**Background**

Fabrication shops often weld short runs on work too large or heavy to bring to a robot cell. A specialist maker of welding equipment, selling through dealers, wants a portable six-axis collaborative welding arm on a magnetic base. One person carries it to the job and sets it on the steel bench. The controller, power source and wire feeder exist and stand apart.

**Goals**

- Reach at least 550 mm from the shoulder to the tool flange's axis, arm straight.
- Carry 3 kg at the flange, torch included.
- Turn every joint at 150°/s or more between welds.
- Return to a taught point within 0.1 mm.
- Weld right round a pipe stub in one run.
- Be taught by hand, with the controller's eight teaching commands under the guiding hand.
- Let a dealer exchange a failed joint in half a day with hand tools.

**Constraints**

- 300 arms a year.
- At most 20 kg with base and torch.
- Base within a 310 mm circle, supply lead apart.
- On steel plate of 10 mm or more, dry or oily, no drive or brake may tip or slide it.
- Tool face to ISO 9409-1-40-4-M6. The torch is a 350 A air-cooled machine torch with a 24 mm seat and M24 x 1.5 thread.
- The controller gives a CAN bus and 48 V in separate motor, brake and logic circuits. An emergency stop cuts the first two, and the arm must then hold its position.
- IP66, among spatter and grinding dust. Welding current must not find a way through the arm.
- ISO 10218-1 and ISO/TS 15066 apply.
- The maker has a general machine shop, an assembly and test room, and the usual suppliers of castings, forgings, sheet metal, mouldings, coatings, circuit boards and drive components.

# The design

**What the shoulder and the wrist must hold**

I start with the arm stretched out level, and choose 300 mm from shoulder to elbow, 244 mm to the first wrist axis and 82 mm to the flange's axis: 626 mm. I estimate 2.3 kg for a large joint and 0.9 kg for a wrist joint. With 3 kg at the flange, the masses times their levers come to about 4.6 kg m, so the shoulder holds 45 N m. The first wrist axis sees the load at √(82² + 63²) = 103 mm: 3.0 N m, plus 0.7 for the last joint.

One joint size throughout would suit the dealers' shelves best. But three large joints in the wrist add 3 x 1.4 = 4.2 kg to a 17.5 kg budget, which breaks the 20 kg limit even with the links cut to a 550 mm reach. Six different joints would be lightest and worst to stock. I take two sizes, three of each, set side by side as offset cylinders so that the joints of a size share one side port and, but for the tool flange, one output.

**One joint, two sizes**

0.1 mm at 550 mm is 0.6 arc minutes. Planetary gears have a minute or more of play, so I choose strain wave cup sets. The large motor gives 0.8 N m at 3600 rpm. At 160 to 1 the joint would turn at only 135°/s; at 120 to 1 it makes 180°/s and 0.8 x 120 x 0.7 = 67 N m, and the gear bears 64. The drive's 12.2 A limit gives about 100 N m at peak. The small joint gives 0.125 x 100 x 0.7 = 8.8 N m, and its gear bears 7.8.

Each joint is a stack about a hollow middle. In front are a crossed roller bearing and the gear, then a wall across the housing, then the motor, a spring-applied brake, two encoder rings and the drive board. The large stack is 111 mm long over the cap's rib and 84 mm across. The brakes close without current. The large one holds 0.6 x 120 = 72 N m, the small one 20. One encoder reads the output and one the motor, so their difference, with the motor current, also tells of contact with a person.

One set of long screws clamps front ring, roller bearing, gear sleeve and circular spline against the wall. The ring stands 0.3 mm off the housing, so the force goes through the bearing and nowhere else. On the output side, pins clock flexspline, clamp disc and flange, and screws draw them together.

The housings come to 900 of each size a year, enough for gravity die casting in A356. That asks for 2° of draft in the port pocket and rounded corners there; the bores and sockets are machined. Rings, shafts and flanges are turned. The elbow, at 300 a year and with a bent hollow neck, is sand cast on one core.

**Seams a dealer can open**

A flange bolted outside an 80 mm port would grow to some 94 mm with M3 heads. Instead a spigot 8 mm long enters a socket, held by radial countersunk M3 screws, twelve on large seams and six on small. A 3 mm pin lets it go together one way only. An O-ring seals each seam, and a stuck-on steel band 0.5 mm thick covers the screws and is renewed after service.

The straight links between are turned tubes of 6061-T6. The upper one is 68 mm across with a 60 mm bore. At the 100 N m peak its waist sees 100 000 / 12 160 = 8 MPa, so stiffness and thread depth set its wall, not strength.

Wires outside would catch spatter and wind up on the way round a pipe. Mine run through a tube in each joint, 14 mm bore in the large and 8 mm in the small, lying in waves that take one full turn either way. Four power wires go up to the elbow and two on to the last wrist, with a six-core signal lead. They run from board to board, and their plugs pass the tubes. Each wrist drive has its own 5 A fuse.

**Staying put on the bench**

Four magnets would hold better, but on a bench that isn't flat one of them lifts, and a magnet over an air gap holds little. Three always touch. I place 1000 N switchable magnets 115.5 mm from the middle. To tip the arm over two of them, the third must be lifted at 1.5 x 115.5 = 173 mm: 173 N m, against 100 from the shoulder's drive. A hard stop asks more, since gear friction adds to the brake, and the arm's swing pulls 138 mm above the bench. A brake of 0.8 N m would make up to 0.8 x 120 / 0.7 = 137 N m, and 137 / 0.626 x 0.138 = 30 more, too near 173, and a drive slowing at 12.2 A could reach 1.22 x 120 / 0.7 = 209 and tip the base. So shoulder and elbow have 0.6 N m brakes, and their drives slow with 6 A at most: 0.6 x 120 / 0.7 = 103 N m and 23 more, 126 in all with the arm stretched out.

Sliding is tighter. Three magnets at 115.5 mm give 346 N m times the friction: 76 on a dry bench at 0.22, and 55 on an oily one at 0.16. The base swing carries no weight, so its drive and brake can be weak. With a 0.4 N m brake a hard stop's 48 / 0.7 = 69 N m would slide the base on oil. I give it a 0.2 N m brake, which holds 24 and makes 24 / 0.7 = 34 in a hard stop, and hold its drive to 4 A, or 2 A when slowing, which is 34 N m too. The arm then runs on further after a stop.

From outside this joint looks like the other two large ones. In the shoulder it would let the arm sink, since its brake holds 24 N m against 45, and one of theirs in the base would slide it. So dealers stock it apart, marked for the base, and its drive answers only to the base swing's number on the CAN bus, which theirs refuse. With a wrong joint from stock a number is missing, and the controller keeps the brakes closed. If the base joint and another large one change places, none is missing; that stays open until the base joint gets a thicker seam pin, which only the foot's slot takes.

Each leg is two milled plates with a magnet between their ends, screwed to a hub and to a round adapter plate. Under the foot lies a 1 mm bakelite disc. Its screws sit in insulating cups and its two dowels are ceramic, so current in the bench stops there while the disc's edge is clean.

**The torch end**

The tool flange is 57 mm across, but tools that centre on the outside need the standard's pilot of 50. So the flange is turned down to 50 mm over the first 6 mm from its face. Socket and drag button sit behind that step, 12 mm from the face, and the small board inside lies low enough for their leads.

A milled grip sits between flange and torch, with eight buttons in two rows under the guiding hand and one more for dragging on the flange. A bracket carries the torch 108 mm to the side, parallel to the flange's axis. A slit bakelite sleeve, a ceramic key and an insulating washer keep the torch's current out of the clamp. Dowels locate grip, bracket and clamp, so the torch comes back nearly to its place after dismantling. The torch hose hangs free.

**Order of assembly**

In each housing, stator, rotor, rear plate, brake and motor encoder ring go in from the rear, then the gear and output from the front, then the output encoder ring and the board. The first two joints are joined aside, where every seam screw can be reached, and set on the foot. The arm is built upward from there, with the leads fed through at each seam. Then the caps close and the tool goes on. To exchange a joint, the dealer takes off the caps, unplugs the leads and opens its seams; the first two joints come off the foot as a pair.

**Against the brief**

- Reach: met, 626 mm.
- 3 kg at the flange: met at rest on estimated masses, 45 of 64 N m at the shoulder and 3.8 of 7.8 at the wrist; in motion, to be tested. Out at the torch clamp the lever is 305 mm, and the wrist allows only (7.8 - 0.7) / (9.81 x 0.305) = 2.4 kg there, or about 2.5 kg in all, since grip and bracket hang nearer.
- 150°/s: met in the large joints at 180. The wrists need 2500 rpm from their motors, to be tested.
- 0.1 mm: to be tested.
- Round a pipe: the flange turns 360° either way from its middle, so met for the axis. How the hose follows is to be tested.
- Eight commands: met, by eight buttons on the grip. Teaching by hand: the force it takes is to be tested, and whether ISO 10218-1 wants an enabling switch for the plain drag button is to be settled.
- Exchange in half a day: to be tested. The wave generator is bonded on, so a worn gear means a whole joint.
- 300 a year: the processes chosen suit it; the shop's hours for each arm are to be worked out.
- Mass: 17.5 kg budgeted, to be weighed.
- Base: met, 277 mm over the leg corners.
- Tipping: 173 against 126 N m in a hard stop, to be tested before release. With the arm folded to half the lever the pull doubles, which makes about 148, so the worst pose must be worked out first. Sliding: 55 against 34 N m on oil, to be tested before release; the arm runs on further after a stop. But an emergency stop closes all brakes at once, and the shoulder's pull of 103 / 0.626 = 165 N or more joins the twist. That sum is still to be done; if the base tips or slides, it needs stronger magnets.
- Tool face: threads, recess, pin and 50 mm outer pilot met. Torch seat, CAN and 48 V circuits: met. Holding after a stop: met at rest, 72 and 20 N m against 45 and 3.8.
- IP66 and insulation: to be tested. Steel dust could bridge the bakelite disc's 1 mm edge, so the disc must be made wider than the foot. Both safety standards: to be assessed, with the base swing's stopping distance.

Three more weak spots remain. At 100 N m a seam pin alone would press on the cast socket with 2860 N / (3 x 3.2 mm) = 298 MPa, so the screws' cones must share the load; that needs a sum before release and a test, and a second pin if their share is too small. There are no hard stops, so the controller limits each axis. With the power off, about 34 / 0.626 = 54 N at the flange turns the base swing against its brake, and turned far enough its wires would tear; so the manual has it parked at its middle before switching off, and not pushed round. The hazard remains until this joint has a stop, which isn't in the model yet. And on a wall the magnets would serve only with the arm drawn in and tethered, while the base swing would have to carry up to 45 N m on a brake that holds 0.2 x 120 = 24; so the manual allows level benches only.

design.py (build123d, millimetres) builds the pieces and their assembly, and ends with product, the parts list, where each made piece names the folder of its shop programs. Its other words: bodies: what moves as one, the first standing still; joins: how the copies of a body hold; joints: a tree, each at 0 in the pose drawn; couples: gears, screws, belts and cables; cables: drawn only; order: each copy with the way it comes from, and how far; show: about six seconds of the product at work; stands: false if it is held, hung or bolted down; mounted: what a wall, door or bench holds; yearly: how many are made in a year; spec: the ratings, loads, sizes and flows of such a product; drives: what moves each axis; tools: tool points with their payload. Part 1 of 3:

FILE: design.py
"""Portable six-axis collaborative welding arm on a three-legged magnetic base."""
import math
from types import SimpleNamespace

from build123d import *


# ---------------------------------------------------------------- axes
SHOULDER_HEIGHT = 138
UPPER_ARM = 300
FOREARM = 244
ELBOW_OFFSET = 107  # from the upper arm's centre line back to the forearm's
SHOULDER_ANGLE, ELBOW_ANGLE = 31.5, 50  # forward from upright; bent from straight
WRIST_ANGLES = (134.5, -106, 84)  # each output against the side port of its housing
LEG_ANGLE, FOOT_ANGLE = -82, 72  # the front leg and the supply lead, from +x

# ---------------------------------------------------------------- shop sizes
EDGE = 0.5  # lead-in chamfer
FINE = 0.3  # chamfer on thin walls
SLIP = 0.04  # play of a pilot, off the shaft
BOND = 0.04  # play of a bonded seat
BALL_BOND = 0.02  # play of the seat in which a rotor's front bearing is bonded
TIGHT = 0.01  # of a ball bearing's seat on its shaft, m5
PRESS = 0.02  # of an encoder ring's bore under its seat
DOWEL_FIT = 0.02  # a reamed hole under its dowel to grip it, or over to slide on it
DOWEL, DOWEL_DEPTH = (3, 10), 5.5  # a pair locates each flat joint between flange and torch; depth of their holes
RELIEF = 0.3  # left open beside a face that is clamped, so that only that face bears
PITCH = {2: 0.4, 2.5: 0.45, 3: 0.5, 4: 0.7, 5: 0.8, 6: 1}
CLEAR = {2: 2.4, 2.5: 2.9, 3: 3.4, 4: 4.5, 5: 5.5, 6: 6.6}
HEAD = {2: 3.8, 2.5: 4.5, 3: 5.5, 4: 7, 5: 8.5}  # ISO 4762
SINK = {2: 4.2, 2.5: 5, 3: 6, 4: 7.5, 5: 9.5}  # counterbores for ISO 4762
KEY = {2: 1.5, 2.5: 2, 3: 2.5, 4: 3, 5: 4, 6: 5}
CONE = 2.24  # head of ISO 10642, in thread diameters
LOW = (Align.CENTER, Align.CENTER, Align.MIN)
HIGH = (Align.CENTER, Align.CENTER, Align.MAX)

# ---------------------------------------------------------------- seam between two links
SPIGOT = 8  # length of each spigot, and width of the band over its screws
SHOULDER = 2  # width of the shoulder that a spigot stops on
SEAM_SCREW = 3  # radial, countersunk
SEAM_SUNK = 0.25  # their heads below the band's seat
SEAM_THREAD = 7  # depth of their threads in an output flange
SEAM_PIN, SEAM_PIN_IN = (3, 8), 4.5  # one radial dowel clocks each seam and takes its torque; its depth in the spigot
SEAM_SLOT = (SEAM_PIN[0] + DOWEL_FIT, 5.8)  # width and depth of its slot in the socket
BAND, BAND_TAPE, BAND_WRAP = 0.5, 0.05, 359  # thickness of the strip and of the adhesive tape on its back; its arc
BAND_SEAT, BAND_JOINT = BAND + BAND_TAPE, 180  # its ends meet opposite the pin
GASKET, GASKET_GAP = 5, 3.7  # closed-cell foam at the tube ends, free and squeezed: 60 N pushes a tube home
RUNNING_GAP = 0.5  # between a front ring and the next link


# ---------------------------------------------------------------- joint modules
def stacked(s):
    """Adds the places along a joint's axis. z = 0 is the side port's axis, the output faces -z, the port +x."""
    s.pitch = s.front + s.port  # from this joint's port axis to the next joint's axis
    s.z_nose = -s.front + RUNNING_GAP
    s.z_end = -s.front - SPIGOT
    s.z_roller = s.z_nose + SEAL + EDGE
    s.z_clamp = s.z_roller + s.roller_w
    s.z_sleeve = s.z_clamp + RING_SKIRT
    s.z_cup = s.z_clamp + s.clamp_t
    s.z_nut = s.z_cup + s.boss_t
    s.z_hub = s.z_clamp - NIP
    s.z_collar = s.z_nut + s.nut_t
    s.z_pin = s.z_collar - HUB_PIN[1]
    s.z_tip = s.z_collar + EDGE
    s.z_spline = s.z_cup + s.cup_length
    s.z_wall = s.z_spline + s.spline_w
    s.z_front_ball = s.z_wall + GEAR_RECESS + BALL_LIP
    s.z_floor = s.z_front_ball + s.ball_w
    s.z_groove = s.z_floor - COIL_GROOVE
    s.z_stack = s.z_groove + COIL_GAP[0] + s.coil
    s.z_magnet = s.z_stack - MAGNET_OVER[0]
    s.z_coil = s.z_stack + s.stack + s.coil
    s.z_ledge = s.z_coil + COIL_GAP[1]
    s.z_rear_ball = s.z_stack + s.stack + MAGNET_OVER[1] + EDGE
    s.z_brake = s.z_rear_ball + s.ball_w + WAVE_SPRING
    s.z_board = s.z_brake + s.board_post
    s.z_seat = s.z_brake + BRAKE_HUB + FINE
    s.z_web = s.z_brake + s.brake_w + FINE
    s.z_guide = s.z_web + RING_WEB - s.guide_w
    s.z_shaft = s.z_guide - FINE
    s.z_mouth = s.z_board + EDGE
    s.z_deck = s.z_board + BOARD
    s.z_roof = s.z_deck + s.cap_post
    s.z_top = s.z_roof + s.cap_t
    s.z_wire = s.z_deck + WIRE_LEVEL
    s.z_tube = s.z_clamp - TUBE_PILOT
    s.ring_seat = s.z_nose + s.ring_screw + FINE  # under the heads of the ring screws
    s.hub_seat = s.z_end + s.hub_sink  # under the heads of the hub screws
    s.ball_seat = s.ball_od + BALL_BOND
    s.groove_od = s.motor_od - 2 * s.rim + 1
    s.flat_d = s.ball_d - 0.5  # both ends of the rotor shaft
    s.flats = s.ball_d - 1.6
    s.lead_r = s.rear_bore / 2 - s.lead_gap  # where leads pass brake and board
    s.middle_reach = s.slack + s.board_hole / 2 + LACING_ROOM  # from the wires in the cable tube to their plugs
    s.bus_lanes = [BUS_Y + POLE * (k - (s.bus_poles - 1) / 2) for k in range(s.bus_poles)]
    s.signal_lane = s.bus_lanes[0] - SIGNAL_APART
    return s


SEAL = 4  # width of both lip seals
RING_SKIRT = 3  # front ring beyond the roller bearing
GEAR_RECESS, BALL_LIP = 0.6, 1  # in the middle wall
COIL_GAP = (1, 1.3)  # room at the front end winding, and at the rear one, which faces the tips of the brake's screws
MAGNET_OVER = (0.4, 1.6)  # magnets beyond the stack, front and rear
COIL_GROOVE = 3  # depth of the groove for the front end winding in the middle wall
WAVE_SPRING = 0.7  # fitted height
BRAKE_HUB = 3.7  # from the brake's foot to the end of its disc's hub
OUTPUT_READER, MOTOR_READER = 1.4, 1.7  # from each encoder ring to the board: its chip and 0.5 of air
OUTPUT_DISC, RING_WEB, RING_GAP = 1.3, 0.6, 0.7  # thickness of the output ring and of the motor ring's web under it; gap between their rims
NONIUS_APART = 3.6  # between the two tracks of an output ring
BOARD = 1.2
TUBE_PILOT = 4  # cable tube inside the output flange
CORD, CORD_SEAT = 1, (0.75, 1.35)  # O-rings; radial depth and length of their seats on a pilot
CORD_GROOVE = (1.5, 0.8)  # width and depth of their grooves in a face
NIP = 0.015  # each output hub is ground 0.01 to 0.02 shorter than the inner ring of its own roller bearing, so the clamp disc grips the ring and stays flat
HUB_PIN = (3, 18)  # dowels in the nut ring: they clock flexspline, clamp and output flange, and carry the torque
CAP_LIP = (1, 2.5)  # thickness, length
POCKET_DRAFT, POCKET_CORNER = 2, 1.5
POSTS = 4
NOTCH_CORNER = 2.5
WIRE, SIGNAL_WIRE, LEAD = 1.4, 1.8, 1.2  # a power wire; the six signal cores together; a motor's, brake's or button's lead
BEND, LEAD_BEND, WIRE_LEVEL = 5.4, 3.6, 1  # bend radii; height of the wires at a plug
POLE, BUS_Y, SIGNAL_APART = 2, 1, 2.2  # pitch and middle of the power wires; the signal cores lie beside them
SIGNAL_FAN, SIGNAL_REACH = 45, 8  # they turn aside by this angle to their own plugs; how far at the board's rim
LACING, LACING_HOLE, LACING_AT, LACING_ROOM = (1, 0.3), 1.2, 1.6, 4  # tape that ties the wires down before each middle plug
FINE_PLUGS = {poles: (4.1, 2.3 + 0.8 * poles, 1.75) for poles in (2, 4, 6)}  # Hirose DF52, mated: length, width, height

LARGE = stacked(SimpleNamespace(
    name="Large", od=84, port_od=80, crease=3, front=50, port=54, z_face=-42, z_back=49,
    cap_t=2.4, cap_taper=(2, 6), cap_round=2, rib=(22, 2), post_circle=69, cap_screw=2.5, cap_screw_length=6,
    spigot=70, seam_screws=12, seam_screw_length=10, pocket_floor=40.5, channel=(13, 7, 32.5), channel_floor=33.5, rear_bore=77,
    roller_d=30, roller_od=55, roller_w=10, roller_circle=42.1, roller=3.8, seal_d=38, seal_od=48, clamp_t=2.5,
    ratio=120, spline_od=70, spline_w=7.5, teeth_d=50.8, cup_length=21.3, boss_d=32, boss_t=4.3, boss_bore=16, nut_t=5,
    ring_circle=62, ring_screws=12, ring_screw=3, ring_screw_length=50, ring_thread=8.5, sleeve_bore=52,
    hub_circle=24, hub_pins=4, hub_screws=8, hub_screw=4, hub_screw_length=30, hub_sink=4.3, hub_well=33,
    tube_od=16, tube_bore=14, tube_stock=17, shaft_bore=18, ball_d=25, ball_od=37, ball_w=7, ball_inner=28.8, ball="6805",
    nose_d=22, nose_seal_od=30, guide_od=22, guide_w=4, guide_inner=17.8,
    motor_od=60, motor_gap=43, air_gap=0.6, rotor_bore=33, stack=16, coil=4.5, groove_w=8, rim=1.8, slots=18, poles=20,
    plate_hub=42, brake_od=58, brake_w=12, brake_circle=51, brake_screw=3, brake_screw_length=12, brake_sink=4,
    output_ring=34, master_track=30.6, nonius_chip="iC-MU150", motor_ring=46, motor_poles=64, board_post=16, cap_post=7, post_af=5, board_stud=10, cap_stud=5,
    board_d=74.4, board_hole=19.6, notch=13, lead_gap=2.8, slack=3.5, bus_poles=4, bus_plug=(9.3, 12, 2), phase_leads=2, phase_pitch=2, motor_plug=(9.3, 16, 2),
))
SMALL = stacked(SimpleNamespace(
    name="Small", od=58, port_od=55, crease=1.5, front=43, port=39, z_face=-32, z_back=34,
    cap_t=1.8, cap_taper=(1.2, 4), cap_round=1.5, rib=(19, 1.5), post_circle=45, cap_screw=2, cap_screw_length=4,
    spigot=46, seam_screws=6, seam_screw_length=8, pocket_floor=28.5, channel=(10, 4.5, 20.6), channel_floor=22.5, rear_bore=53,
    roller_d=25, roller_od=41, roller_w=8, roller_circle=32.7, roller=3, seal_d=30, seal_od=37, clamp_t=2,
    ratio=100, spline_od=50, spline_w=6, teeth_d=35.6, cup_length=18.5, boss_d=23, boss_t=3, boss_bore=10, nut_t=4,
    ring_circle=45.5, ring_screws=6, ring_screw=2.5, ring_screw_length=40, ring_thread=5, sleeve_bore=37,
    hub_circle=17, hub_pins=2, hub_screws=6, hub_screw=3, hub_screw_length=25, hub_sink=4.5, hub_well=25,
    tube_od=10, tube_bore=8, tube_stock=10.5, shaft_bore=11.2, ball_d=15, ball_od=24, ball_w=5, ball_inner=17.9, ball="6802",
    nose_d=13, nose_seal_od=22, guide_od=15, guide_w=3, guide_inner=11.6,
    motor_od=40, motor_gap=25.5, air_gap=0.4, rotor_bore=17, stack=10, coil=3.6, groove_w=6, rim=1.5, slots=12, poles=14,
    plate_hub=27, brake_od=39, brake_w=9, brake_circle=34, brake_screw=2, brake_screw_length=10, brake_sink=2,
    output_ring=29, master_track=26.1, nonius_chip="iC-MU", motor_ring=39, motor_poles=54, board_post=13, cap_post=4, post_af=4, board_stud=8, cap_stud=4,
    board_d=50, board_hole=13.6, notch=9, lead_gap=2.3, slack=1.8, bus_poles=2, bus_plug=(9.3, 8, 2), phase_leads=1, phase_pitch=1.5, motor_plug=(7.7, 8.4, 2),
))
BUS_ANGLE, MOTOR_ANGLE, BRAKE_ANGLE = 0, 90, 270  # where the leads pass a board's rim
BRAKE_SCREWS, BRAKE_START = 3, 30
MOTOR_POLE = 2  # length of each pole on a motor's encoder ring

# ---------------------------------------------------------------- links
UPPER_OD, UPPER_END_OD, UPPER_BORE = 68, 79, 60
UPPER_FLARE = (8, 22, 20)  # from the gasket: where the flare starts and ends; its blend radius
FORE_OD, FORE_END_OD, FORE_BORE = 53, 55, 37
FORE_FLARE = (8, 16, 30)
ELBOW_PORT = 74  # from the elbow's axis to its small socket
ELBOW_COLLARS = (10, 12)  # straight lengths behind the large and the small socket
ELBOW_ROWS = [  # (x, z) on the inside and the outside of the bend, and the wall there
    ((40, -10), (-40, -10), 7.5), ((40, -17), (-30, -29), 5), ((42, -23), (-14, -50), 4.5), ((45, -27), (7, -69), 4.5),
    ((49, -29), (29, -81), 4.5), ((55, -29.5), (48, -84.3), 5.5), ((62, -29.5), (62, -84.5), 7)]
STUD_AT, STUD_BOSS, STUD_TOP = 60, 10, 30  # hose stud on the elbow's neck
STUD_SPACER, STUD_WASHER, STUD_THREAD = (6, 5), (9, 0.8), 12  # the tie lies on the spacer, under the washer
BAND_CLAMP_AT, BAND_CLAMP_W, BAND_CLAMP_OD = 148, 16, 76
BAND_HINGE, BAND_KNUCKLE, BAND_PIN, BAND_TONGUE = 44, 11, 4, 7
BAND_SCREW_AT, BAND_LUG, BAND_GAP = 43, (48.5, 8), 2
BAND_SPACER, BAND_BLEND = (9, 4), 3.2

# ---------------------------------------------------------------- base
LEGS = 3
MAGNET_AT, MAGNET_L, MAGNET_W, MAGNET_H, MAGNET_LID = 115.5, 36, 50, 34, 9.5
MAGNET_HOLES = [(x, z) for x in (-14, 14) for z in (9, 26.5)]
HANDLE_STEM, HANDLE_BAR, HANDLE_HEIGHT = 13, (13, 38), 67
LEG_T, LEG_ROOT, LEG_END, LEG_LOW = 8, 20, 134.5, 1.5
LEG_TOP, LEG_SLOPE = 55, (65, 96)
LEG_SLOT = (33, 94, 19.5, 15)  # from, to, height of its middle, width
LEG_HUB_HOLES = [(36, 33), (36, 47)]
LEG_TOP_HOLE = 54
HUB_ARM, HUB_LOW, HUB_BORE, HUB_CORNER, HUB_SCREW_AT = 44, 27, 36, 6.5, 26
ADAPTER_D, ADAPTER_T, ADAPTER_UNDERCUT = 138, 8, 5
ADAPTER_PILOT = 2  # into the hub's bore
INSULATOR = 1
FOOT_Z = LEG_TOP + ADAPTER_T + INSULATOR
FOOT_D, FOOT_FLANGE, FOOT_BORE, FOOT_CIRCLE, FOOT_SINK = 110, 8, 64, 96, 5
FOOT_WELL = 11  # counterbore for an insulating bush
FOOT_DOWEL, FOOT_DOWEL_IN = (5, 12), 5  # two ceramic dowels locate the foot and take the base swing's torque; their depth in the foot
FOOT_CORD = LARGE.spline_od  # bore of the O-ring under the foot
FOOT_H = SHOULDER_HEIGHT - LARGE.front - FOOT_Z
INLET_FLAT, INLET_NOTCH, INLET_CORNER, INLET_Z = 40, 22, 4.5, 8  # flat for the cable gland
GLAND_THREAD, GLAND_AF, GLAND_HEX, GLAND_H = (12, 1.5, 6), 14, 4.6, 19  # M12 x 1.5
SUPPLY_CABLE, PLUG_AT, PLUG_D, PLUG_LENGTH = 6.5, 130, 21, 50  # the arm's short lead ends in an M17 plug on the bench behind the foot
BUSH_SLEEVE, BUSH_BORE, BUSH_WALL, BUSH_PLAY = 6.6, 5.1, 1, 0.2  # each foot screw lies in a closed insulating cup

# ---------------------------------------------------------------- tool: z from the last port axis along J6, +y the button side
FLANGE_D, FLANGE_PILOT, FLANGE_FACE = 57, (50, 6), 63  # the pilot's diameter and length
ISO_CIRCLE, ISO_RECESS, ISO_PIN, ISO_PIN_ANGLE = 40, 25, 6, -45  # ISO 9409-1-40-4-M6
FLANGE_CORD = 28  # bore of the O-ring in its face
FLANGE_PORTS_AT, SOCKET_ANGLE, DRAG_ANGLE = 51, 135, 65
SOCKET_D, SOCKET_PITCH, SOCKET_L, SOCKET_MOUTH = 10, 0.75, 11, 8  # its mouth is threaded M8 x 1 for an IEC 61076-2-104 plug
DIMPLE, FLANGE_DIMPLE, ADAPTER_DIMPLE = (2, 0.5), (SOCKET_ANGLE + 20, FLANGE_PORTS_AT), (90, 70)  # setting marks beside the socket and on the adapter's rim
FLANGE_BOARD, FLANGE_BOARD_HOLE, FLANGE_BOARD_CIRCLE = 24.4, 9, 19.2
FLANGE_SPACER, FLANGE_BOARD_THREAD = (4, 4), 4.4
GRIP_DISC_D, GRIP_START, GRIP_END, GRIP_PILOT = 52, 74, 168, 3
GRIP_W, GRIP_FRONT, GRIP_BACK, GRIP_COVER, GRIP_ROUND = 29, 12, -8, 4, 3
GRIP_POCKET, GRIP_POCKET_W, GRIP_FLOOR, GRIP_POCKET_R = (89, 156), 23, 2, 3.5
GRIP_SCREWS = [(-7.5, 2), (7.5, 2)]  # in both end faces
GRIP_DOWELS = [(-10, 7.5), (10, 7.5)]  # in both end faces
GRIP_WAY, GRIP_WAY_Y, GRIP_LEAD_Y = 7, -3.5, -5  # cable hole, and the lead in it
COVER_GAP = 0.2  # at each end of the cover
COVER_SCREWS = [(x, z) for x in (-8, 8) for z in (81, 162)]
BUTTON_ROWS, BUTTON_FIRST, BUTTON_PITCH, BUTTON_X = 4, 98, 17, 7
BUTTONS = [(x, BUTTON_FIRST + k * BUTTON_PITCH) for k in range(BUTTON_ROWS) for x in (-BUTTON_X, BUTTON_X)]
BUTTON_THREAD, BUTTON_BEZEL, WASHER = 6, 8.5, 0.3
GRIP_BOARD, GRIP_BOARD_SCREWS = (64, 21), (94.5, 150.5)
GRIP_BOARD_Z = sum(GRIP_POCKET) / 2
GRIP_PLUG_Z = 128  # face of its plug, which looks away from the flange so that the lead has a loop of slack
BRACKET_W, BRACKET_T, BRACKET_TIP, BRACKET_BACK, BRACKET_LEG, BRACKET_END = 34, 12, 15, -90, 14, 251
BRACKET_ROUNDS = (12, 7)
BRACKET_SLOT = (-42, -18, 10)
CLAMP_Z, CLAMP_L, CLAMP_HALF, CLAMP_FOOT, CLAMP_BORE, CLAMP_FACET = 226, 25, 20, 18, 28, 11
TORCH_X = BRACKET_BACK - CLAMP_FOOT
CLAMP_FOOT_Y = 12.5
CLAMP_ROWS = (6.5, 18.5)  # its screws, from its upper end
TORCH_SEAT, TORCH_THREAD = 24, 1.5
TORCH_KEY, KEYWAY_FLOOR = (3, 8), 9.7  # a ceramic pin in the clamp runs in a keyway of the torch's seat
SLEEVE_COLLAR, SLEEVE_SLIT, TORCH_WASHER = (34, 5), 4, (32, 2)
TORCH_REAR, TORCH_NUT, NECK_START, NECK_BEND, NECK_ANGLE, NECK_RADIUS, NECK_D = 108, 38, 279, 367, 32, 30, 13
NOZZLE = (45, 80, 109)  # from the bend: its start, the start of its cone, its mouth
NOZZLE_D, NOZZLE_MOUTH = 18, 11
TIP_THREAD = 8  # length of the contact tip's M6
HOSE, HOSE_BEND, HOSE_ANGLE, TRIGGER_LEAD = 15, 46, -63, 3.5
RELIEF_D, REAR_TIE_AT = 24, 112  # the torch's strain relief, and the tie that holds the trigger lead to it
TIE, TIE_HEAD, TIE_BITE = (2.5, 1), (5, 3.6, 4.7), 0.3  # a tie sinks this far into the hose


# ================================================================ helpers
def section(corners, plane=Plane.XZ):
    """A face through the corners. A third number breaks that corner: a chamfer, or, if negative, a radius."""
    with BuildSketch(plane) as sketch:
        Polygon(*[corner[:2] for corner in corners], align=None)
        for u, v, *edge in corners:
            if edge:
                vertex = sketch.vertices().sort_by_distance((u, v, 0))[0]
                chamfer(vertex, edge[0]) if edge[0] > 0 else fillet(vertex, -edge[0])
    return sketch.sketch


def ring_section(bore, od, z0, z1, edge=None):
    extra = (edge,) if edge else ()
    return section([(bore / 2, z0, *extra), (od / 2, z0, *extra), (od / 2, z1, *extra), (bore / 2, z1, *extra)])


def turned(face):
    with BuildPart() as part:
        revolve(face, Axis.Z)
    return part.part


def circle_of(diameter, count, start=None):
    """Evenly spaced (x, y); the first lies half a pitch off +x unless start says otherwise."""
    start = 180 / count if start is None else start
    return [(diameter / 2 * math.cos(a), diameter / 2 * math.sin(a)) for a in (math.radians(start + 360 * k / count) for k in range(count))]


def level(points, z):
    return [(x, y, z) for x, y in points]


def pilot_depth(d, depth):
    return depth + 2 * PITCH[d]


def blind_thread(d, depth):
    """A tapped hole from z = 0 down, with the tap drill's run-out and point."""
    r, low = (d - PITCH[d]) / 2, -pilot_depth(d, depth)
    return turned(section([(0, 0), (d / 2, 0), (d / 2, -depth), (r, -depth), (r, low), (0, low - r * math.tan(math.radians(20)))]))


def sunk_hole(d, depth, sunk=0):
    """A clearance hole from z = 0 down for an ISO 10642 head that lies sunk below it."""
    top, r = CONE * d / 2 + sunk, CLEAR[d] / 2
    return turned(section([(0, FINE), (top + FINE, FINE), (r, r - top), (r, -depth), (0, -depth)]))


def radial(count, radius, z):
    """Places round the z axis, each with its own z pointing outward."""
    return [Rot(0, 0, 360 * (k + 0.5) / count) * Pos(radius, 0, z) * Rot(0, 90, 0) for k in range(count)]


def socket_cut(s, od):
    """What is machined away for a socket whose face is z = 0 and looks up: bore, band seat, radial screw holes and the pin's slot."""
    seat = od / 2 - BAND_SEAT
    with BuildPart() as cut:
        revolve(section([(0, 0), (s.spigot / 2 + EDGE, 0), (s.spigot / 2, -EDGE), (s.spigot / 2, -SPIGOT), (0, -SPIGOT)]), Axis.Z)
        revolve(ring_section(2 * seat, od + 2, -SPIGOT, 0), Axis.Z)
        with Locations(*radial(s.seam_screws, seat, -SPIGOT / 2)):
            add(sunk_hole(SEAM_SCREW, seat - s.spigot / 2 + 1, SEAM_SUNK))
        Box(od / 2, *SEAM_SLOT, align=(Align.MIN, Align.CENTER, Align.MAX))
    return cut.part


def seam_pin_place(s, z, angle=0):
    """The mouth of a spigot's pin hole, with its own z pointing outward."""
    return Rot(0, 0, angle) * Pos(s.spigot / 2, 0, z) * Rot(0, 90, 0)


def spigot_tip(s, z, way):
    """Corners of a spigot's end at z, from its face outward, with the step for the seam's O-ring; the spigot runs on the way given."""
    r, step = (s.spigot - SLIP) / 2, s.spigot / 2 - CORD_SEAT[0]
    return [(step, z, FINE), (step, z + way * CORD_SEAT[1]), (r, z + way * CORD_SEAT[1], FINE)]


def cord_groove(bore, z):
    """Section of the groove for an O-ring of this bore in a face at z."""
    width, depth = CORD_GROOVE
    return ring_section(bore + CORD - width, bore + CORD + width, z - depth, z + depth)


def port_face(s):
    return Pos(s.port, 0, 0) * Rot(0, 90, 0)


# ================================================================ joint module, made pieces
def housing_skin(s, stock=0):
    """Barrel and side port, with stock on the three end faces."""
    with BuildPart() as skin:
        with Locations((0, 0, s.z_face - stock)):
            Cylinder(s.od / 2, s.z_back - s.z_face + 2 * stock, rotation=(0, 0, 180), align=LOW)
        with BuildSketch(Plane.YZ):
            Circle(s.port_od / 2)
        extrude(amount=s.port + stock)
        fillet(skin.edges().filter_by(GeomType.BSPLINE), s.crease)
    return skin.part


def port_pocket(s, over=0):
    """The cast room behind the socket, where the wires turn"""
    r, slope = s.spigot / 2 - SHOULDER, math.tan(math.radians(POCKET_DRAFT))
    with BuildPart() as pocket:
        with Locations(Rot(0, 90, 0)):
            Cone(r - slope * (s.port - SPIGOT), r + slope * over, s.port - SPIGOT + over, align=LOW)
        Cylinder(s.pocket_floor, 2 * s.od, rotation=(0, 0, 180), mode=Mode.SUBTRACT)
        fillet(pocket.edges().filter_by(GeomType.BSPLINE), POCKET_CORNER)
    return pocket.part


def housing_bores(s):
    """(diameter, z from, z to): gear side, then motor side"""
    wide, deep = 2 * CORD_SEAT[0], CORD_SEAT[1]
    return [(s.spline_od + wide, s.z_face, s.z_face + deep), (s.spline_od, s.z_face, s.z_wall), (s.teeth_d + 2, s.z_wall, s.z_wall + GEAR_RECESS),
            (s.ball_od - 3, s.z_wall, s.z_front_ball), (s.ball_seat, s.z_front_ball, s.z_floor), (s.motor_od - 2, s.z_floor, s.z_stack),
            (s.motor_od + BOND, s.z_stack, s.z_ledge), (s.rear_bore, s.z_ledge, s.z_back), (s.rear_bore + wide, s.z_back - deep, s.z_back)]


def housing_lead_ins(s):
    """(diameter, z of the mouth, way in)"""
    wide = 2 * CORD_SEAT[0]
    return [(s.spline_od + wide, s.z_face, 1), (s.rear_bore + wide, s.z_back, -1), (s.motor_od + BOND, s.z_ledge, -1), (s.ball_seat, s.z_floor, -1)]


def post_thread(s):
    return s.board_stud - (s.z_brake - s.z_ledge) + 1


def wire_channel(s):
    """From the side port past the motor to the rear"""
    width, z0, z1 = s.channel
    with BuildSketch(Plane.YZ.offset(s.channel_floor)) as channel:
        with Locations((0, (z0 + z1) / 2)):
            RectangleRounded(width, z1 - z0, 3.5)
    return channel.sketch


def make_housing(s):
    with BuildPart() as housing:
        add(housing_skin(s))
        add(port_pocket(s), mode=Mode.SUBTRACT)
        for d, low, high in housing_bores(s):
            with Locations((0, 0, low)):
                Cylinder(d / 2, high - low, align=LOW, mode=Mode.SUBTRACT)
        revolve(ring_section(s.groove_od - 2 * s.groove_w, s.groove_od, s.z_groove, s.z_floor), Axis.Z, mode=Mode.SUBTRACT)
        for d, z, way in housing_lead_ins(s):
            revolve(section([(0, z), (d / 2 + FINE, z), (d / 2, z + way * FINE), (0, z + way * FINE)]), Axis.Z, mode=Mode.SUBTRACT)
        with Locations(port_face(s)):
            add(socket_cut(s, s.port_od), mode=Mode.SUBTRACT)
        extrude(wire_channel(s), s.port - s.channel_floor, mode=Mode.SUBTRACT)
        with Locations(*[Pos(x, y, s.z_wall) * Rot(180, 0, 0) for x, y in circle_of(s.ring_circle, s.ring_screws)]):
            add(blind_thread(s.ring_screw, s.ring_thread), mode=Mode.SUBTRACT)
        with Locations(*level(circle_of(s.post_circle, POSTS), s.z_ledge)):
            add(blind_thread(s.cap_screw, post_thread(s)), mode=Mode.SUBTRACT)
    return housing.part


def cap_section(s):
    r, bore, (lean, drop), crown = s.od / 2, s.rear_bore / 2 - 0.05, s.cap_taper, s.z_top + s.rib[1]
    return section([(0, crown), (r - lean - s.rib[1] * lean / drop, crown, FINE), (r, s.z_top - drop, -4 * s.cap_round), (r, s.z_back + RELIEF, FINE), (bore, s.z_back + RELIEF),
                    (bore, s.z_back - CAP_LIP[1], FINE), (bore - CAP_LIP[0], s.z_back - CAP_LIP[1]), (bore - CAP_LIP[0], s.z_roof), (0, s.z_roof)])


def make_cap(s):
    """Stands on its four posts; its lip seals in the housing's O-ring."""
    half, high = s.rib[0] / 2, s.rib[1]
    with BuildPart() as cap:
        revolve(cap_section(s), Axis.Z)
        for side in (-1, 1):  # the rib stands square to the side port
            flank = section([(side * half, s.z_top + high), (side * (half + high), s.z_top), (side * s.od, s.z_top), (side * s.od, s.z_top + high)])
            extrude(flank, s.od, both=True, mode=Mode.SUBTRACT)
        with Locations(*level(circle_of(s.post_circle, POSTS), s.z_top)):
            add(sunk_hole(s.cap_screw, s.cap_t), mode=Mode.SUBTRACT)
    return cap.part


def front_ring_section(s):
    r, pilot, back, skirt = s.od / 2, (s.spline_od - SLIP) / 2, s.z_face - RELIEF, s.z_sleeve - RELIEF
    return section([(s.seal_od / 2, s.z_nose, FINE), (r, s.z_nose, EDGE), (r, back, FINE), (pilot, back), (pilot, skirt, FINE),
                    (s.roller_od / 2, skirt, FINE), (s.roller_od / 2, s.z_roller), (s.seal_od / 2, s.z_roller)])


def ring_hole(s):
    return s.ring_screw + 0.2


def make_front_ring(s):
    """Bears on the roller bearing alone, so that its screws clamp bearing, sleeve and circular spline to the housing's wall."""
    with BuildPart() as ring:
        revolve(front_ring_section(s), Axis.Z)
        with Locations(*[Pos(x, y, s.z_nose) * Rot(180, 0, 0) for x, y in circle_of(s.ring_circle, s.ring_screws)]):
            CounterBoreHole(ring_hole(s) / 2, SINK[s.ring_screw] / 2, s.ring_seat - s.z_nose)
    return ring.part


def sleeve_section(s):
    r, nose, bore = (s.spline_od - SLIP) / 2, (s.roller_od - 2 * SLIP) / 2, s.sleeve_bore / 2
    return section([(bore, s.z_clamp), (nose, s.z_clamp, FINE), (nose, s.z_sleeve), (r, s.z_sleeve, FINE), (r, s.z_spline, FINE), (bore, s.z_spline, FINE)])


def make_gear_sleeve(s):
    """Carries the ring screws' force from the roller bearing to the circular spline"""
    with BuildPart() as sleeve:
        revolve(sleeve_section(s), Axis.Z)
        with Locations(*level(circle_of(s.ring_circle, s.ring_screws), s.z_spline)):
            Hole(ring_hole(s) / 2)
    return sleeve.part


def hub_corners(s, stock=0):
    """Seal neck, bearing seat and bore, the same on every output. Neck, seat and end are ground together."""
    bore, end = (s.tube_od + 0.1) / 2, s.z_hub + stock
    return [(s.seal_d / 2, -s.front), (s.seal_d / 2, s.z_roller, FINE), (s.roller_d / 2, s.z_roller), (s.roller_d / 2, end, FINE + stock), (bore, end, FINE + stock), (bore, s.hub_seat, FINE)]


def hub_hole(s):
    return s.hub_screw + 0.3


def hub_pins(s, z):
    return level(circle_of(s.hub_circle, s.hub_pins, 0), z)


def hub_pin_depth(s):
    return s.z_hub - s.z_pin + EDGE


def output_flange_section(s, stock=0):
    return section([(s.hub_well / 2, s.z_end, EDGE), *spigot_tip(s, s.z_end, 1), ((s.spigot - SLIP) / 2, -s.front, FINE), *hub_corners(s, stock), (s.hub_well / 2, s.hub_seat)])


def make_output_flange(s):
    """The spigot that the next link sits on"""
    with BuildPart() as flange:
        revolve(output_flange_section(s), Axis.Z)
        with Locations(*level(circle_of(s.hub_circle, s.hub_screws), s.z_clamp)):
            Hole(hub_hole(s) / 2)
        with Locations(*hub_pins(s, s.z_hub)):
            Hole((HUB_PIN[0] + DOWEL_FIT) / 2, hub_pin_depth(s))
        with Locations(*radial(s.seam_screws, s.spigot / 2, s.z_end + SPIGOT / 2)):
            add(blind_thread(SEAM_SCREW, SEAM_THREAD), mode=Mode.SUBTRACT)
        with Locations(seam_pin_place(s, s.z_end + SPIGOT / 2)):
            Hole((SEAM_PIN[0] - DOWEL_FIT) / 2, SEAM_PIN_IN)
    return flange.part


def bearing_clamp_section(s):
    return ring_section(s.tube_od + 0.1, s.seal_d, s.z_clamp, s.z_cup, FINE)


def make_bearing_clamp(s):
    """Holds the roller bearing's inner ring on the output flange"""
    with BuildPart() as disc:
        revolve(bearing_clamp_section(s), Axis.Z)
        with Locations(*level(circle_of(s.hub_circle, s.hub_screws), s.z_cup)):
            Hole(hub_hole(s) / 2)
        with Locations(*hub_pins(s, s.z_cup)):
            Hole((HUB_PIN[0] + DOWEL_FIT) / 2)
    return disc.part


def nut_ring_section(s):
    bore, seat, top = (s.tube_od + BOND) / 2, s.nose_seal_od / 2, s.z_collar + SEAL + EDGE
    return section([(bore, s.z_nut, FINE), (seat + 1, s.z_nut, FINE), (seat + 1, top, FINE), (seat, top, FINE), (seat, s.z_collar), (bore, s.z_collar)])


def make_nut_ring(s):
    """Lies inside the flexspline and takes the hub screws and pins; its collar holds the seal that keeps the gear's grease from brake and board"""
    with BuildPart() as ring:
        revolve(nut_ring_section(s), Axis.Z)
        with Locations(*level(circle_of(s.hub_circle, s.hub_screws), s.z_nut)):
            Hole(s.hub_screw / 2)
        with Locations(*hub_pins(s, s.z_nut)):
            Hole((HUB_PIN[0] - DOWEL_FIT) / 2)
    return ring.part


def cable_tube_section(s):
    bore, seat, r = s.tube_bore / 2, s.tube_od / 2, s.tube_stock / 2
    return section([(bore, s.z_tube, -EDGE), (seat, s.z_tube, FINE), (seat, s.z_collar), (r, s.z_collar), (r, s.z_guide), (seat, s.z_guide), (seat, s.z_mouth, FINE), (bore, s.z_mouth, -EDGE)])


def make_cable_tube(s):
    """Turns with the output: shields the wires from the rotor and carries the output encoder. Its shoulders stop on the nut ring and on its own rear bearing"""
    return turned(cable_tube_section(s))


def rotor_shaft_section(s):
    bore, nose, end, ball, seat = s.shaft_bore / 2, s.nose_d / 2, s.flat_d / 2, (s.ball_d + TIGHT) / 2, (s.rotor_bore - BOND) / 2
    abut, collar, z_collar = s.ball_inner / 2 - 0.6, s.rotor_bore / 2 + 1, s.z_floor + 0.4
    step = [(abut, s.z_rear_ball - EDGE), (abut, s.z_rear_ball)] if abut < seat - 1 else [(seat, s.z_rear_ball)]
    return section([(bore, s.z_tip), (nose, s.z_tip, EDGE), (nose, s.z_spline), (end, s.z_spline, FINE), (end, s.z_front_ball), (ball, s.z_front_ball), (ball, s.z_floor), (abut, s.z_floor), (abut, z_collar),
                    (collar, z_collar), (collar, s.z_magnet), (seat, s.z_magnet), *([(seat, s.z_rear_ball - EDGE, FINE)] if len(step) > 1 else []), *step,
                    (ball, s.z_rear_ball), (ball, s.z_brake), (end, s.z_brake), (end, s.z_seat), (nose, s.z_seat), (nose, s.z_shaft, FINE), (bore, s.z_shaft)])


def shaft_flats(s):
    """(z from, z to) of the flats for the wave generator and for the brake disc."""
    return [(s.z_spline, s.z_front_ball - EDGE), (s.z_brake + EDGE, s.z_seat)]


def make_rotor_shaft(s):
    """Hollow motor shaft; its nose runs in the inner seal, and its tail carries the motor's encoder ring"""
    with BuildPart() as shaft:
        revolve(rotor_shaft_section(s), Axis.Z)
        for low, high in shaft_flats(s):
            with Locations(*[(0, side * (s.flats / 2 + 2), low) for side in (-1, 1)]):
                Box(s.ball_d, 4, high - low, align=LOW, mode=Mode.SUBTRACT)
    return shaft.part


def rear_plate_section(s):
    r, bore = (s.rear_bore - SLIP) / 2, s.ball_od / 2
    return section([(bore, s.z_rear_ball, FINE), (s.plate_hub / 2, s.z_rear_ball, FINE), (s.plate_hub / 2, s.z_ledge), (r, s.z_ledge, FINE), (r, s.z_brake, FINE), (bore, s.z_brake, FINE)])


def plate_notches(s):
    """(angle, radius of the notch's end)"""
    return [(BUS_ANGLE, s.channel_floor - 2), (MOTOR_ANGLE, s.plate_hub / 2 + EDGE)]


def notch(angle, radius, width):
    """A round-cornered notch that runs outward from radius."""
    with BuildSketch() as sketch:
        with Locations(Rot(0, 0, angle) * Pos(radius + 20, 0)):
            RectangleRounded(40, width, NOTCH_CORNER)
    return sketch.sketch


def make_rear_plate(s):
    """Carries the rear rotor bearing and the brake"""
    with BuildPart() as plate:
        revolve(rear_plate_section(s), Axis.Z)
        for angle, radius in plate_notches(s):
            extrude(notch(angle, radius, s.notch), s.z_back, mode=Mode.SUBTRACT)
        with Locations(*level(circle_of(s.post_circle, POSTS), s.z_brake)):
            Hole(s.cap_screw / 2 + 0.1)
        with Locations(*level(circle_of(s.brake_circle, BRAKE_SCREWS, BRAKE_START), s.z_brake)):
            Hole(s.brake_screw / 2)
    return plate.part


def rim_riser(s, lane, fan=0):
    """Where a bus wire comes up beside the board; it turns toward this place's -x."""
    return Pos(s.lead_r, lane) * Rot(0, 0, fan)


def middle_riser(s, lane, fan=0):
    """Where a bus wire comes up out of the cable tube."""
    return Pos(s.slack, lane) * Rot(0, 0, fan)


def plug_places(s):
    """The piece and the face of each plug on a drive board; the wires enter from +x."""
    bus, lead = f"{s.name} bus plug", Pos(s.lead_r - LEAD_BEND, 0)
    return {"rim bus": (bus, rim_riser(s, BUS_Y) * Pos(-BEND, 0)), "middle bus": (bus, middle_riser(s, BUS_Y) * Pos(-s.middle_reach, 0)),
            "rim signal": ("Signal plug", rim_riser(s, s.signal_lane, SIGNAL_FAN) * Pos(-SIGNAL_REACH, 0)),
            "middle signal": ("Signal plug", middle_riser(s, s.signal_lane, SIGNAL_FAN) * Pos(-s.middle_reach, 0)),
            "motor": (f"{s.name} motor plug", Rot(0, 0, MOTOR_ANGLE) * lead), "brake": ("Brake plug", Rot(0, 0, BRAKE_ANGLE) * lead)}


def bus_span(s):
    """Between the two holes that the power wires are laced to."""
    return POLE * (s.bus_poles - 1) + WIRE + LACING_HOLE


SIGNAL_SPAN = SIGNAL_WIRE + LACING_HOLE


def lacings(s):
    """(piece, place, span) before the two middle plugs."""
    plugs = plug_places(s)
    return [(piece, plugs[plug][1] * Pos(LACING_AT, 0), span) for piece, plug, span in ((f"{s.name} lacing", "middle bus", bus_span(s)), ("Signal lacing", "middle signal", SIGNAL_SPAN))]


def make_drive_board(s):
    """Servo drive and reader of both encoders"""
    with BuildPart() as board:
        with BuildSketch():
            Circle(s.board_d / 2)
            Circle(s.board_hole / 2, mode=Mode.SUBTRACT)
            for angle, bend, width in ((BUS_ANGLE, BEND, s.notch + 3), (MOTOR_ANGLE, LEAD_BEND, s.notch), (BRAKE_ANGLE, LEAD_BEND, 2 * NOTCH_CORNER + 1)):
                add(notch(angle, s.lead_r - bend + 1, width), mode=Mode.SUBTRACT)
            with Locations(*circle_of(s.post_circle, POSTS)):
                Circle(s.cap_screw / 2 + 0.1, mode=Mode.SUBTRACT)
            with Locations(*[place * Pos(0, side * span / 2) for _, place, span in lacings(s) for side in (-1, 1)]):
                Circle(LACING_HOLE / 2, mode=Mode.SUBTRACT)
        extrude(amount=BOARD)
    return board.part


def make_seam_band(od):
    """A self-adhesive strip over the radial screws and the pin; it is peeled off and renewed when a seam is opened."""
    with BuildPart() as band:
        revolve(ring_section(od - 2 * BAND, od, 0.1 - SPIGOT, -0.1), Axis.Z, BAND_WRAP)
    return band.part


def make_tube_gasket(s):
    return turned(ring_section(s.spigot, s.port_od, 0, GASKET))


# ================================================================ joint module, bought pieces
def flatted_bore(s, d):
    with BuildSketch() as bore:
        Circle(d / 2)
        Rectangle(d + 1, s.flats + 0.06, mode=Mode.INTERSECT)
    return bore.sketch


def make_circular_spline(s):
    with BuildPart() as ring:
        revolve(ring_section(s.teeth_d + 0.1, s.spline_od, s.z_spline, s.z_wall, FINE), Axis.Z)  # the fine teeth are drawn smooth
        with Locations(*level(circle_of(s.ring_circle, s.ring_screws), s.z_wall)):
            Hole(ring_hole(s) / 2)
    return ring.part


def make_flexspline(s):
    r, wall, boss = s.teeth_d / 2 - 0.15, 0.6, s.boss_d / 2
    with BuildPart() as cup:
        revolve(section([(s.boss_bore / 2 + 0.03, s.z_cup), (boss, s.z_cup), (boss, s.z_cup + 0.4), (r - 0.3, s.z_cup + 0.4, -2.4), (r - 0.3, s.z_spline - 1), (r, s.z_spline), (r, s.z_wall),
                         (r - wall - 0.3, s.z_wall), (r - wall - 0.3, s.z_cup + 1, -1.8), (boss, s.z_cup + 1), (boss, s.z_nut), (s.boss_bore / 2 + 0.03, s.z_nut)]), Axis.Z)
        with Locations(*level(circle_of(s.hub_circle, s.hub_screws), s.z_nut)):
            Hole(hub_hole(s) / 2)
        with Locations(*hub_pins(s, s.z_nut)):
            Hole((HUB_PIN[0] + DOWEL_FIT) / 2)
    return cup.part


def make_wave_generator(s):
    r, race, ball = s.teeth_d / 2 - 1.2, 0.41 * s.teeth_d, 0.03 * s.teeth_d
    low, high, hub = s.z_spline, s.z_wall - FINE, s.ball_inner / 2 - 0.2
    with BuildPart() as plug:
        revolve(section([(0, low), (r, low, FINE), (r, high), (race + ball, high), (race + ball, high - 2), (race - ball, high - 2), (race - ball, high),
                         (hub, high), (hub, s.z_front_ball), (0, s.z_front_ball)]), Axis.Z)
        extrude(flatted_bore(s, s.flat_d + BOND), s.od, both=True, mode=Mode.SUBTRACT)
        with Locations((0, 0, s.z_front_ball - EDGE)):
            Cylinder((s.flat_d + BOND) / 2, EDGE, align=LOW, mode=Mode.SUBTRACT)
    return plug.part


def make_roller_outer_ring(s):
    p, h, mid = s.roller_circle / 2 + 0.25, 0.707 * s.roller, s.z_roller + s.roller_w / 2
    return turned(section([(p, s.z_roller), (s.roller_od / 2, s.z_roller, FINE), (s.roller_od / 2, s.z_clamp, FINE), (p, s.z_clamp), (p, mid + h), (p + h, mid), (p, mid - h)]))


def make_roller_inner_ring(s):
    """The row of crossed rollers is drawn as one ridge"""
    p, h, mid = s.roller_circle / 2, 0.707 * s.roller, s.z_roller + s.roller_w / 2
    return turned(section([(s.roller_d / 2, s.z_roller, EDGE), (p - 0.25, s.z_roller), (p - 0.25, mid - h), (p, mid - h), (p + h, mid), (p, mid + h), (p - 0.25, mid + h),
                           (p - 0.25, s.z_clamp), (s.roller_d / 2, s.z_clamp, EDGE)]))


def make_lip_seal(s):
    """One lip keeps the grease in, the other water and grit out; its rubber case is oversize, as sold."""
    r, lip, z = s.seal_od / 2 + 0.1, s.seal_d / 2, s.z_nose + 0.1
    return turned(section([(lip + 0.8, z), (r, z), (r, z + SEAL), (r - 1, z + SEAL), (r - 1, z + 1), (lip + 1.5, z + 1), (lip + 0.8, z + SEAL - 0.8), (lip - 0.3, z + SEAL - 1.3),
                           (lip + 0.6, z + 1.2), (lip - 0.15, z + 0.4)]))


def make_inner_seal(s):
    """One light lip without a spring, turned toward the grease."""
    r, lip, z = s.nose_seal_od / 2 + 0.1, s.nose_d / 2, s.z_collar
    return turned(section([(lip + 1.2, z), (r, z), (r, z + SEAL), (r - 1, z + SEAL), (r - 1, z + 1), (lip + 1.6, z + 1), (lip + 0.6, z + SEAL - 0.6), (lip - 0.2, z + SEAL - 1)]))


def make_ball_inner_ring(bore, shoulder, width):
    return turned(section([(bore / 2, 0, 0.04 * width), (shoulder / 2, 0), (shoulder / 2, width), (bore / 2, width, 0.04 * width)]))


def make_ball_outer_ring(shoulder, od, width):
    """With the balls and both seals or shields"""
    return turned(section([(shoulder / 2 + 0.2, 0), (od / 2, 0, 0.04 * width), (od / 2, width, 0.04 * width), (shoulder / 2 + 0.2, width)]))


def make_wave_spring(s):
    """Drawn flat, at its fitted height"""
    return turned(ring_section(s.ball_od - 4, s.ball_od - 0.3, s.z_brake - WAVE_SPRING, s.z_brake))


def make_stator_stack(s):
    with BuildPart() as stack:
        revolve(ring_section(s.motor_gap, s.motor_od, s.z_stack, s.z_stack + s.stack), Axis.Z)
        with Locations((0, 0, s.z_stack)):
            with PolarLocations(s.motor_gap / 2, s.slots):
                Box(2.4, 1.2, s.stack, align=LOW, mode=Mode.SUBTRACT)  # slot mouths
    return stack.part


def make_stator_windings(s):
    bore, od = s.motor_gap + 2.6, s.motor_od - 2 * s.rim
    with BuildPart() as windings:
        for low, outer in ((s.z_stack - s.coil, s.z_stack - s.coil), (s.z_stack + s.stack, s.z_coil)):
            revolve(ring_section(bore, od, low, low + s.coil, 1), Axis.Z)
            with Locations((0, 0, outer)):
                with PolarLocations((bore + od) / 4, s.slots, start_angle=180 / s.slots):
                    Box((od - bore) / 2 + 2, 0.8, s.coil, mode=Mode.SUBTRACT)  # between the coils
    return windings.part


def make_magnet_rotor(s):
    od, low, length = s.motor_gap - 2 * s.air_gap, s.z_magnet, s.stack + sum(MAGNET_OVER)
    with BuildPart() as rotor:
        revolve(ring_section(s.rotor_bore, od, low, low + length, FINE), Axis.Z)
        with Locations((0, 0, low)):
            with PolarLocations(od / 2, s.poles):
                Box(4, 0.5, length, align=LOW, mode=Mode.SUBTRACT)  # between the magnets
    return rotor.part


def make_brake(s):
    """Flange, armature and coil in one; the disc runs in the slot."""
    z, r, slot, bore = s.z_brake, s.brake_od / 2, s.brake_circle / 2 - s.brake_screw / 2 - 0.7, s.flat_d / 2 + 3.2
    with BuildPart() as brake:
        revolve(section([(s.ball_inner / 2 + EDGE, z), (r, z, FINE), (r, z + s.brake_w, FINE), (bore, z + s.brake_w), (bore, z + 3.2), (slot, z + 3.2), (slot, z + 1.2), (s.ball_inner / 2 + EDGE, z + 1.2)]), Axis.Z)
        with Locations(*level(circle_of(s.brake_circle, BRAKE_SCREWS, BRAKE_START), z + s.brake_w)):
            CounterBoreHole(s.brake_screw / 2 + 0.1, HEAD[s.brake_screw] / 2 + 0.15, s.brake_sink)
    return brake.part


def make_brake_disc(s):
    z, r, hub = s.z_brake + 1.3, s.brake_circle / 2 - s.brake_screw / 2 - 1.2, s.flat_d / 2 + 2
    with BuildPart() as disc:
        revolve(section([(0, z), (r, z), (r, z + 1.8), (hub, z + 1.8), (hub, s.z_brake + BRAKE_HUB), (0, s.z_brake + BRAKE_HUB)]), Axis.Z)
        extrude(flatted_bore(s, s.flat_d + 0.06), s.od, mode=Mode.SUBTRACT)
    return disc.part

def make_motor_encoder_ring(s):
    """One fine-pole track on a steel hub that is pressed against the shaft's shoulder, and takes the cable tube's bearing."""
    bore, guide, hub, inner, face = (s.nose_d - PRESS) / 2, s.guide_od / 2, s.flat_d / 2 + 2.6, s.output_ring / 2 + RING_GAP, s.z_board - MOTOR_READER
    with BuildPart() as ring:
        revolve(section([(bore, s.z_seat, FINE), (hub, s.z_seat), (hub, s.z_web), (s.motor_ring / 2, s.z_web), (s.motor_ring / 2, face), (inner, face), (inner, s.z_web + RING_WEB),
                         (guide, s.z_web + RING_WEB, FINE), (guide, s.z_shaft), (bore, s.z_shaft)]), Axis.Z)
        with Locations(*level(circle_of(guide + hub, 2), s.z_web + RING_WEB)):
            Hole(0.8, 4)  # for a puller: the brake comes out past it
    return ring.part


def make_output_encoder_ring(s):
    """Two fine-pole tracks on a steel hub that is pressed onto the cable tube, against its bearing; a puller takes it by the collar."""
    bore, boss, collar, face = (s.tube_od - PRESS) / 2, s.guide_inner / 2, s.board_hole / 2 - EDGE, s.z_board - OUTPUT_READER
    return turned(section([(bore, s.z_guide + s.guide_w, FINE), (boss, s.z_guide + s.guide_w), (boss, face - OUTPUT_DISC), (s.output_ring / 2, face - OUTPUT_DISC), (s.output_ring / 2, face),
                           (collar - EDGE, face), (collar - EDGE, s.z_board - FINE), (collar, s.z_board - FINE), (collar, s.z_mouth), (bore, s.z_mouth)]))


def post_bore(s, length):
    return min(length - 1, s.cap_stud + 1)


def make_post(s, length, stud):
    with BuildPart() as post:
        with BuildSketch():
            RegularPolygon(s.post_af / 2, 6, major_radius=False, rotation=30)
        extrude(amount=length)
        Cylinder(s.cap_screw / 2, stud, align=HIGH)
        with Locations((0, 0, length)):
            Hole(s.cap_screw / 2, post_bore(s, length))
    return post.part


def make_o_ring(bore):
    with BuildPart() as ring:
        Torus((bore + CORD) / 2, CORD / 2)
    return ring.part


def make_board_plug(length, width, height):
    """A side-entry surface-mount header with its latched plug; the wires enter the face at x = 0. Only the header is soldered; the two are drawn as one"""
    with BuildPart() as plug:
        Box(length, width, height, align=(Align.MAX, Align.CENTER, Align.MIN))
        with Locations(*[(0, side * width / 2, 0) for side in (-1, 1)]):
            Box(2, 1.6, height, align=LOW, mode=Mode.SUBTRACT)  # the plug is narrower than its header
    return plug.part


def make_lacing(span, wire):
    """Over the wires and through two holes of the board, whose top is z = 0."""
    (width, thick), top = LACING, WIRE_LEVEL + wire / 2
    with BuildPart() as loop:
        with BuildSketch(Plane.YZ):
            with Locations((0, (top - BOARD) / 2)):
                RectangleRounded(span + thick, top + BOARD + 2 * thick, 2 * thick)
                RectangleRounded(span - thick, top + BOARD, thick, mode=Mode.SUBTRACT)
        extrude(amount=width / 2, both=True)
    return loop.part


# ================================================================ links
def tube_ends(length, s, od):
    """Corners of the lower and the upper spigot of a tube between sockets at z = 0 and z = length."""
    r = (s.spigot - SLIP) / 2
    low = [*spigot_tip(s, -SPIGOT, 1), (r, GASKET_GAP), (od / 2, GASKET_GAP, EDGE)]
    return low, [(radius, length - z, *edge) for radius, z, *edge in low[::-1]]


UPPER_TUBE = UPPER_ARM - 2 * LARGE.port
FORE_TUBE = FOREARM - ELBOW_PORT - SMALL.port


def tube_section(s, length, bore, od, end_od, flare):
    (low, high), (start, end, blend) = tube_ends(length, s, end_od), flare
    waist = [(end_od / 2, GASKET_GAP + start, -blend), (od / 2, GASKET_GAP + end, -blend)]
    return section([(bore / 2, -SPIGOT, EDGE), *low, *waist, *[(r, length - z, e) for r, z, e in waist[::-1]], *high, (bore / 2, length + SPIGOT, EDGE)])


def upper_tube_section():
    return tube_section(LARGE, UPPER_TUBE, UPPER_BORE, UPPER_OD, UPPER_END_OD, UPPER_FLARE)


def fore_tube_section():
    return tube_section(SMALL, FORE_TUBE, FORE_BORE, FORE_OD, FORE_END_OD, FORE_FLARE)


def tube_holes(s, length):
    return [place for z in (-SPIGOT / 2, length + SPIGOT / 2) for place in radial(s.seam_screws, s.spigot / 2, z)]


UPPER_PINS = [seam_pin_place(LARGE, -SPIGOT / 2), seam_pin_place(LARGE, UPPER_TUBE + SPIGOT / 2)]
FORE_PINS = [seam_pin_place(SMALL, -SPIGOT / 2), seam_pin_place(SMALL, FORE_TUBE + SPIGOT / 2, 180)]


def make_arm_tube(outline, holes, pins):
    with BuildPart() as tube:
        revolve(outline, Axis.Z)
        with Locations(*holes):
            Hole(SEAM_SCREW / 2, SPIGOT)
        with Locations(*pins):
            Hole((SEAM_PIN[0] - DOWEL_FIT) / 2, SPIGOT)
    return tube.part


def make_upper_arm_tube():
    return make_arm_tube(upper_tube_section(), tube_holes(LARGE, UPPER_TUBE), UPPER_PINS)


def make_forearm_tube():
    return make_arm_tube(fore_tube_section(), tube_holes(SMALL, FORE_TUBE), FORE_PINS)


ELBOW_DROP = ELBOW_OFFSET - LARGE.front
ELBOW_SOCKET = Pos(ELBOW_PORT, 0, -ELBOW_DROP) * Rot(0, 90, 0)
ELBOW_STUD = Pos(STUD_AT, -STUD_TOP, -ELBOW_DROP) * Rot(90, 0, 0)


def elbow_body(hollow=False, over=0):
    """The elbow's outside, or the room in it; both collars run on past their faces by over."""
    rings = []
    for inner, outer, wall in ELBOW_ROWS:
        a, b = Vector(inner[0], 0, inner[1]), Vector(outer[0], 0, outer[1])
        rings.append((Plane((a + b) / 2, x_dir=a - b, z_dir=(a - b).cross(Vector(0, 1, 0))), (a - b).length / 2 - wall * hollow))
    with BuildPart() as body:
        for plane, radius in rings:
            with BuildSketch(plane):
                Circle(radius)
        loft()
        for (plane, radius), length in ((rings[0], ELBOW_COLLARS[0] + over), (rings[-1], -ELBOW_COLLARS[1] - over)):
            with BuildSketch(plane):
                Circle(radius)
            extrude(amount=length)
    return body.part


def elbow_boss():
    with BuildPart() as boss:
        with Locations(ELBOW_STUD):
            Cone(STUD_BOSS / 2 + EDGE, STUD_BOSS / 2, 5, align=HIGH)
    return boss.part


def make_elbow():
    with BuildPart() as elbow:
        add(elbow_body())
        add(elbow_boss())
        add(elbow_body(hollow=True), mode=Mode.SUBTRACT)
        add(socket_cut(LARGE, LARGE.port_od), mode=Mode.SUBTRACT)
        with Locations(ELBOW_SOCKET):
            add(socket_cut(SMALL, SMALL.port_od), mode=Mode.SUBTRACT)
        with Locations(ELBOW_STUD):
            Hole(2, STUD_THREAD)
    return elbow.part


def band_clamp_outline():
    """Half a ring on the -y side, with a knuckle at +x and a screw lug at -x."""
    with BuildSketch() as outline:
        Circle(BAND_CLAMP_OD / 2)
        with Locations((0, 0)):
            Rectangle(BAND_LUG[0], BAND_LUG[1] + BAND_GAP / 2, align=(Align.MAX, Align.MAX))
            Rectangle(BAND_HINGE, BAND_KNUCKLE / 2, align=(Align.MIN, Align.MAX))
        with Locations((0, -BAND_GAP / 2)):
            Rectangle(2 * BAND_CLAMP_OD, BAND_CLAMP_OD, align=(Align.CENTER, Align.MIN), mode=Mode.SUBTRACT)
        with Locations((BAND_HINGE, 0)):
            Circle(BAND_KNUCKLE / 2)
        Circle(UPPER_OD / 2, mode=Mode.SUBTRACT)
        fillet([v for v in outline.vertices() if abs(math.hypot(v.X, v.Y) - BAND_CLAMP_OD / 2) < 0.01 and v.Y < -BAND_GAP], BAND_BLEND)
        fillet(outline.vertices().sort_by_distance((BAND_HINGE - BAND_KNUCKLE / 2, -BAND_GAP / 2, 0))[0], BAND_BLEND)
    return outline.sketch


BAND_FORK_X = BAND_HINGE - BAND_KNUCKLE / 2 - 1  # root of fork and tongue


def make_hose_clamp_fork():
    with BuildPart() as half:
        extrude(band_clamp_outline(), BAND_CLAMP_W / 2, both=True)
        with Locations((BAND_FORK_X, 0, 0)):
            Box(20, 40, BAND_TONGUE + 0.2, align=(Align.MIN, Align.CENTER, Align.CENTER), mode=Mode.SUBTRACT)
        with Locations((BAND_HINGE, 0, 0)):
            Hole((BAND_PIN - DOWEL_FIT) / 2)
        with Locations(Pos(-BAND_SCREW_AT, 0, 0) * Rot(90, 0, 0)):
            Hole(CLEAR[5] / 2)
    return half.part


def make_hose_clamp_tongue():
    with BuildPart() as half:
        extrude(band_clamp_outline(), BAND_CLAMP_W / 2, both=True)
        with Locations(*[(BAND_FORK_X, 0, side * (BAND_TONGUE + BAND_CLAMP_W) / 2) for side in (-1, 1)]):
            Box(20, 40, BAND_CLAMP_W, align=(Align.MIN, Align.CENTER, Align.CENTER), mode=Mode.SUBTRACT)
        with Locations((BAND_HINGE, 0, 0)):
            Hole((BAND_PIN + 0.1) / 2)
        with Locations(Pos(-BAND_SCREW_AT, 0, 0) * Rot(90, 0, 0)):
            Hole(2.5)
    return half.part


# ================================================================ base
def leg_outline():
    corners = [(LEG_ROOT, LEG_LOW), (LEG_END, LEG_LOW, -1), (LEG_END, MAGNET_H, -1), (LEG_SLOPE[1], MAGNET_H, -8), (LEG_SLOPE[0], LEG_TOP), (LEG_ROOT, LEG_TOP)]
    return section(corners, Plane.XY)


def leg_slot():
    start, end, height, width = LEG_SLOT
    with BuildSketch() as slot:
        with Locations(((start + end) / 2, height)):
            SlotOverall(end - start, width)
    return slot.sketch


LEG_MAGNET_HOLES = [(MAGNET_AT + x, z) for x, z in MAGNET_HOLES]
LEG_SINKS = {3: 3.5, 4: 4.5}
LEG_THREAD = 10


def make_right_leg_plate():
    """Lies flat: x along the leg, y up, the outer face on top."""
    with BuildPart() as plate:
        extrude(leg_outline(), LEG_T, dir=(0, 0, 1))
        extrude(leg_slot(), LEG_T, mode=Mode.SUBTRACT)
        for d, holes in ((3, LEG_MAGNET_HOLES), (4, LEG_HUB_HOLES)):
            with Locations(*level(holes, LEG_T)):
                CounterBoreHole(CLEAR[d] / 2, SINK[d] / 2, LEG_SINKS[d])
        with Locations(Pos(LEG_TOP_HOLE, LEG_TOP, LEG_T / 2) * Rot(-90, 0, 0)):
            add(blind_thread(4, LEG_THREAD), mode=Mode.SUBTRACT)
    return plate.part
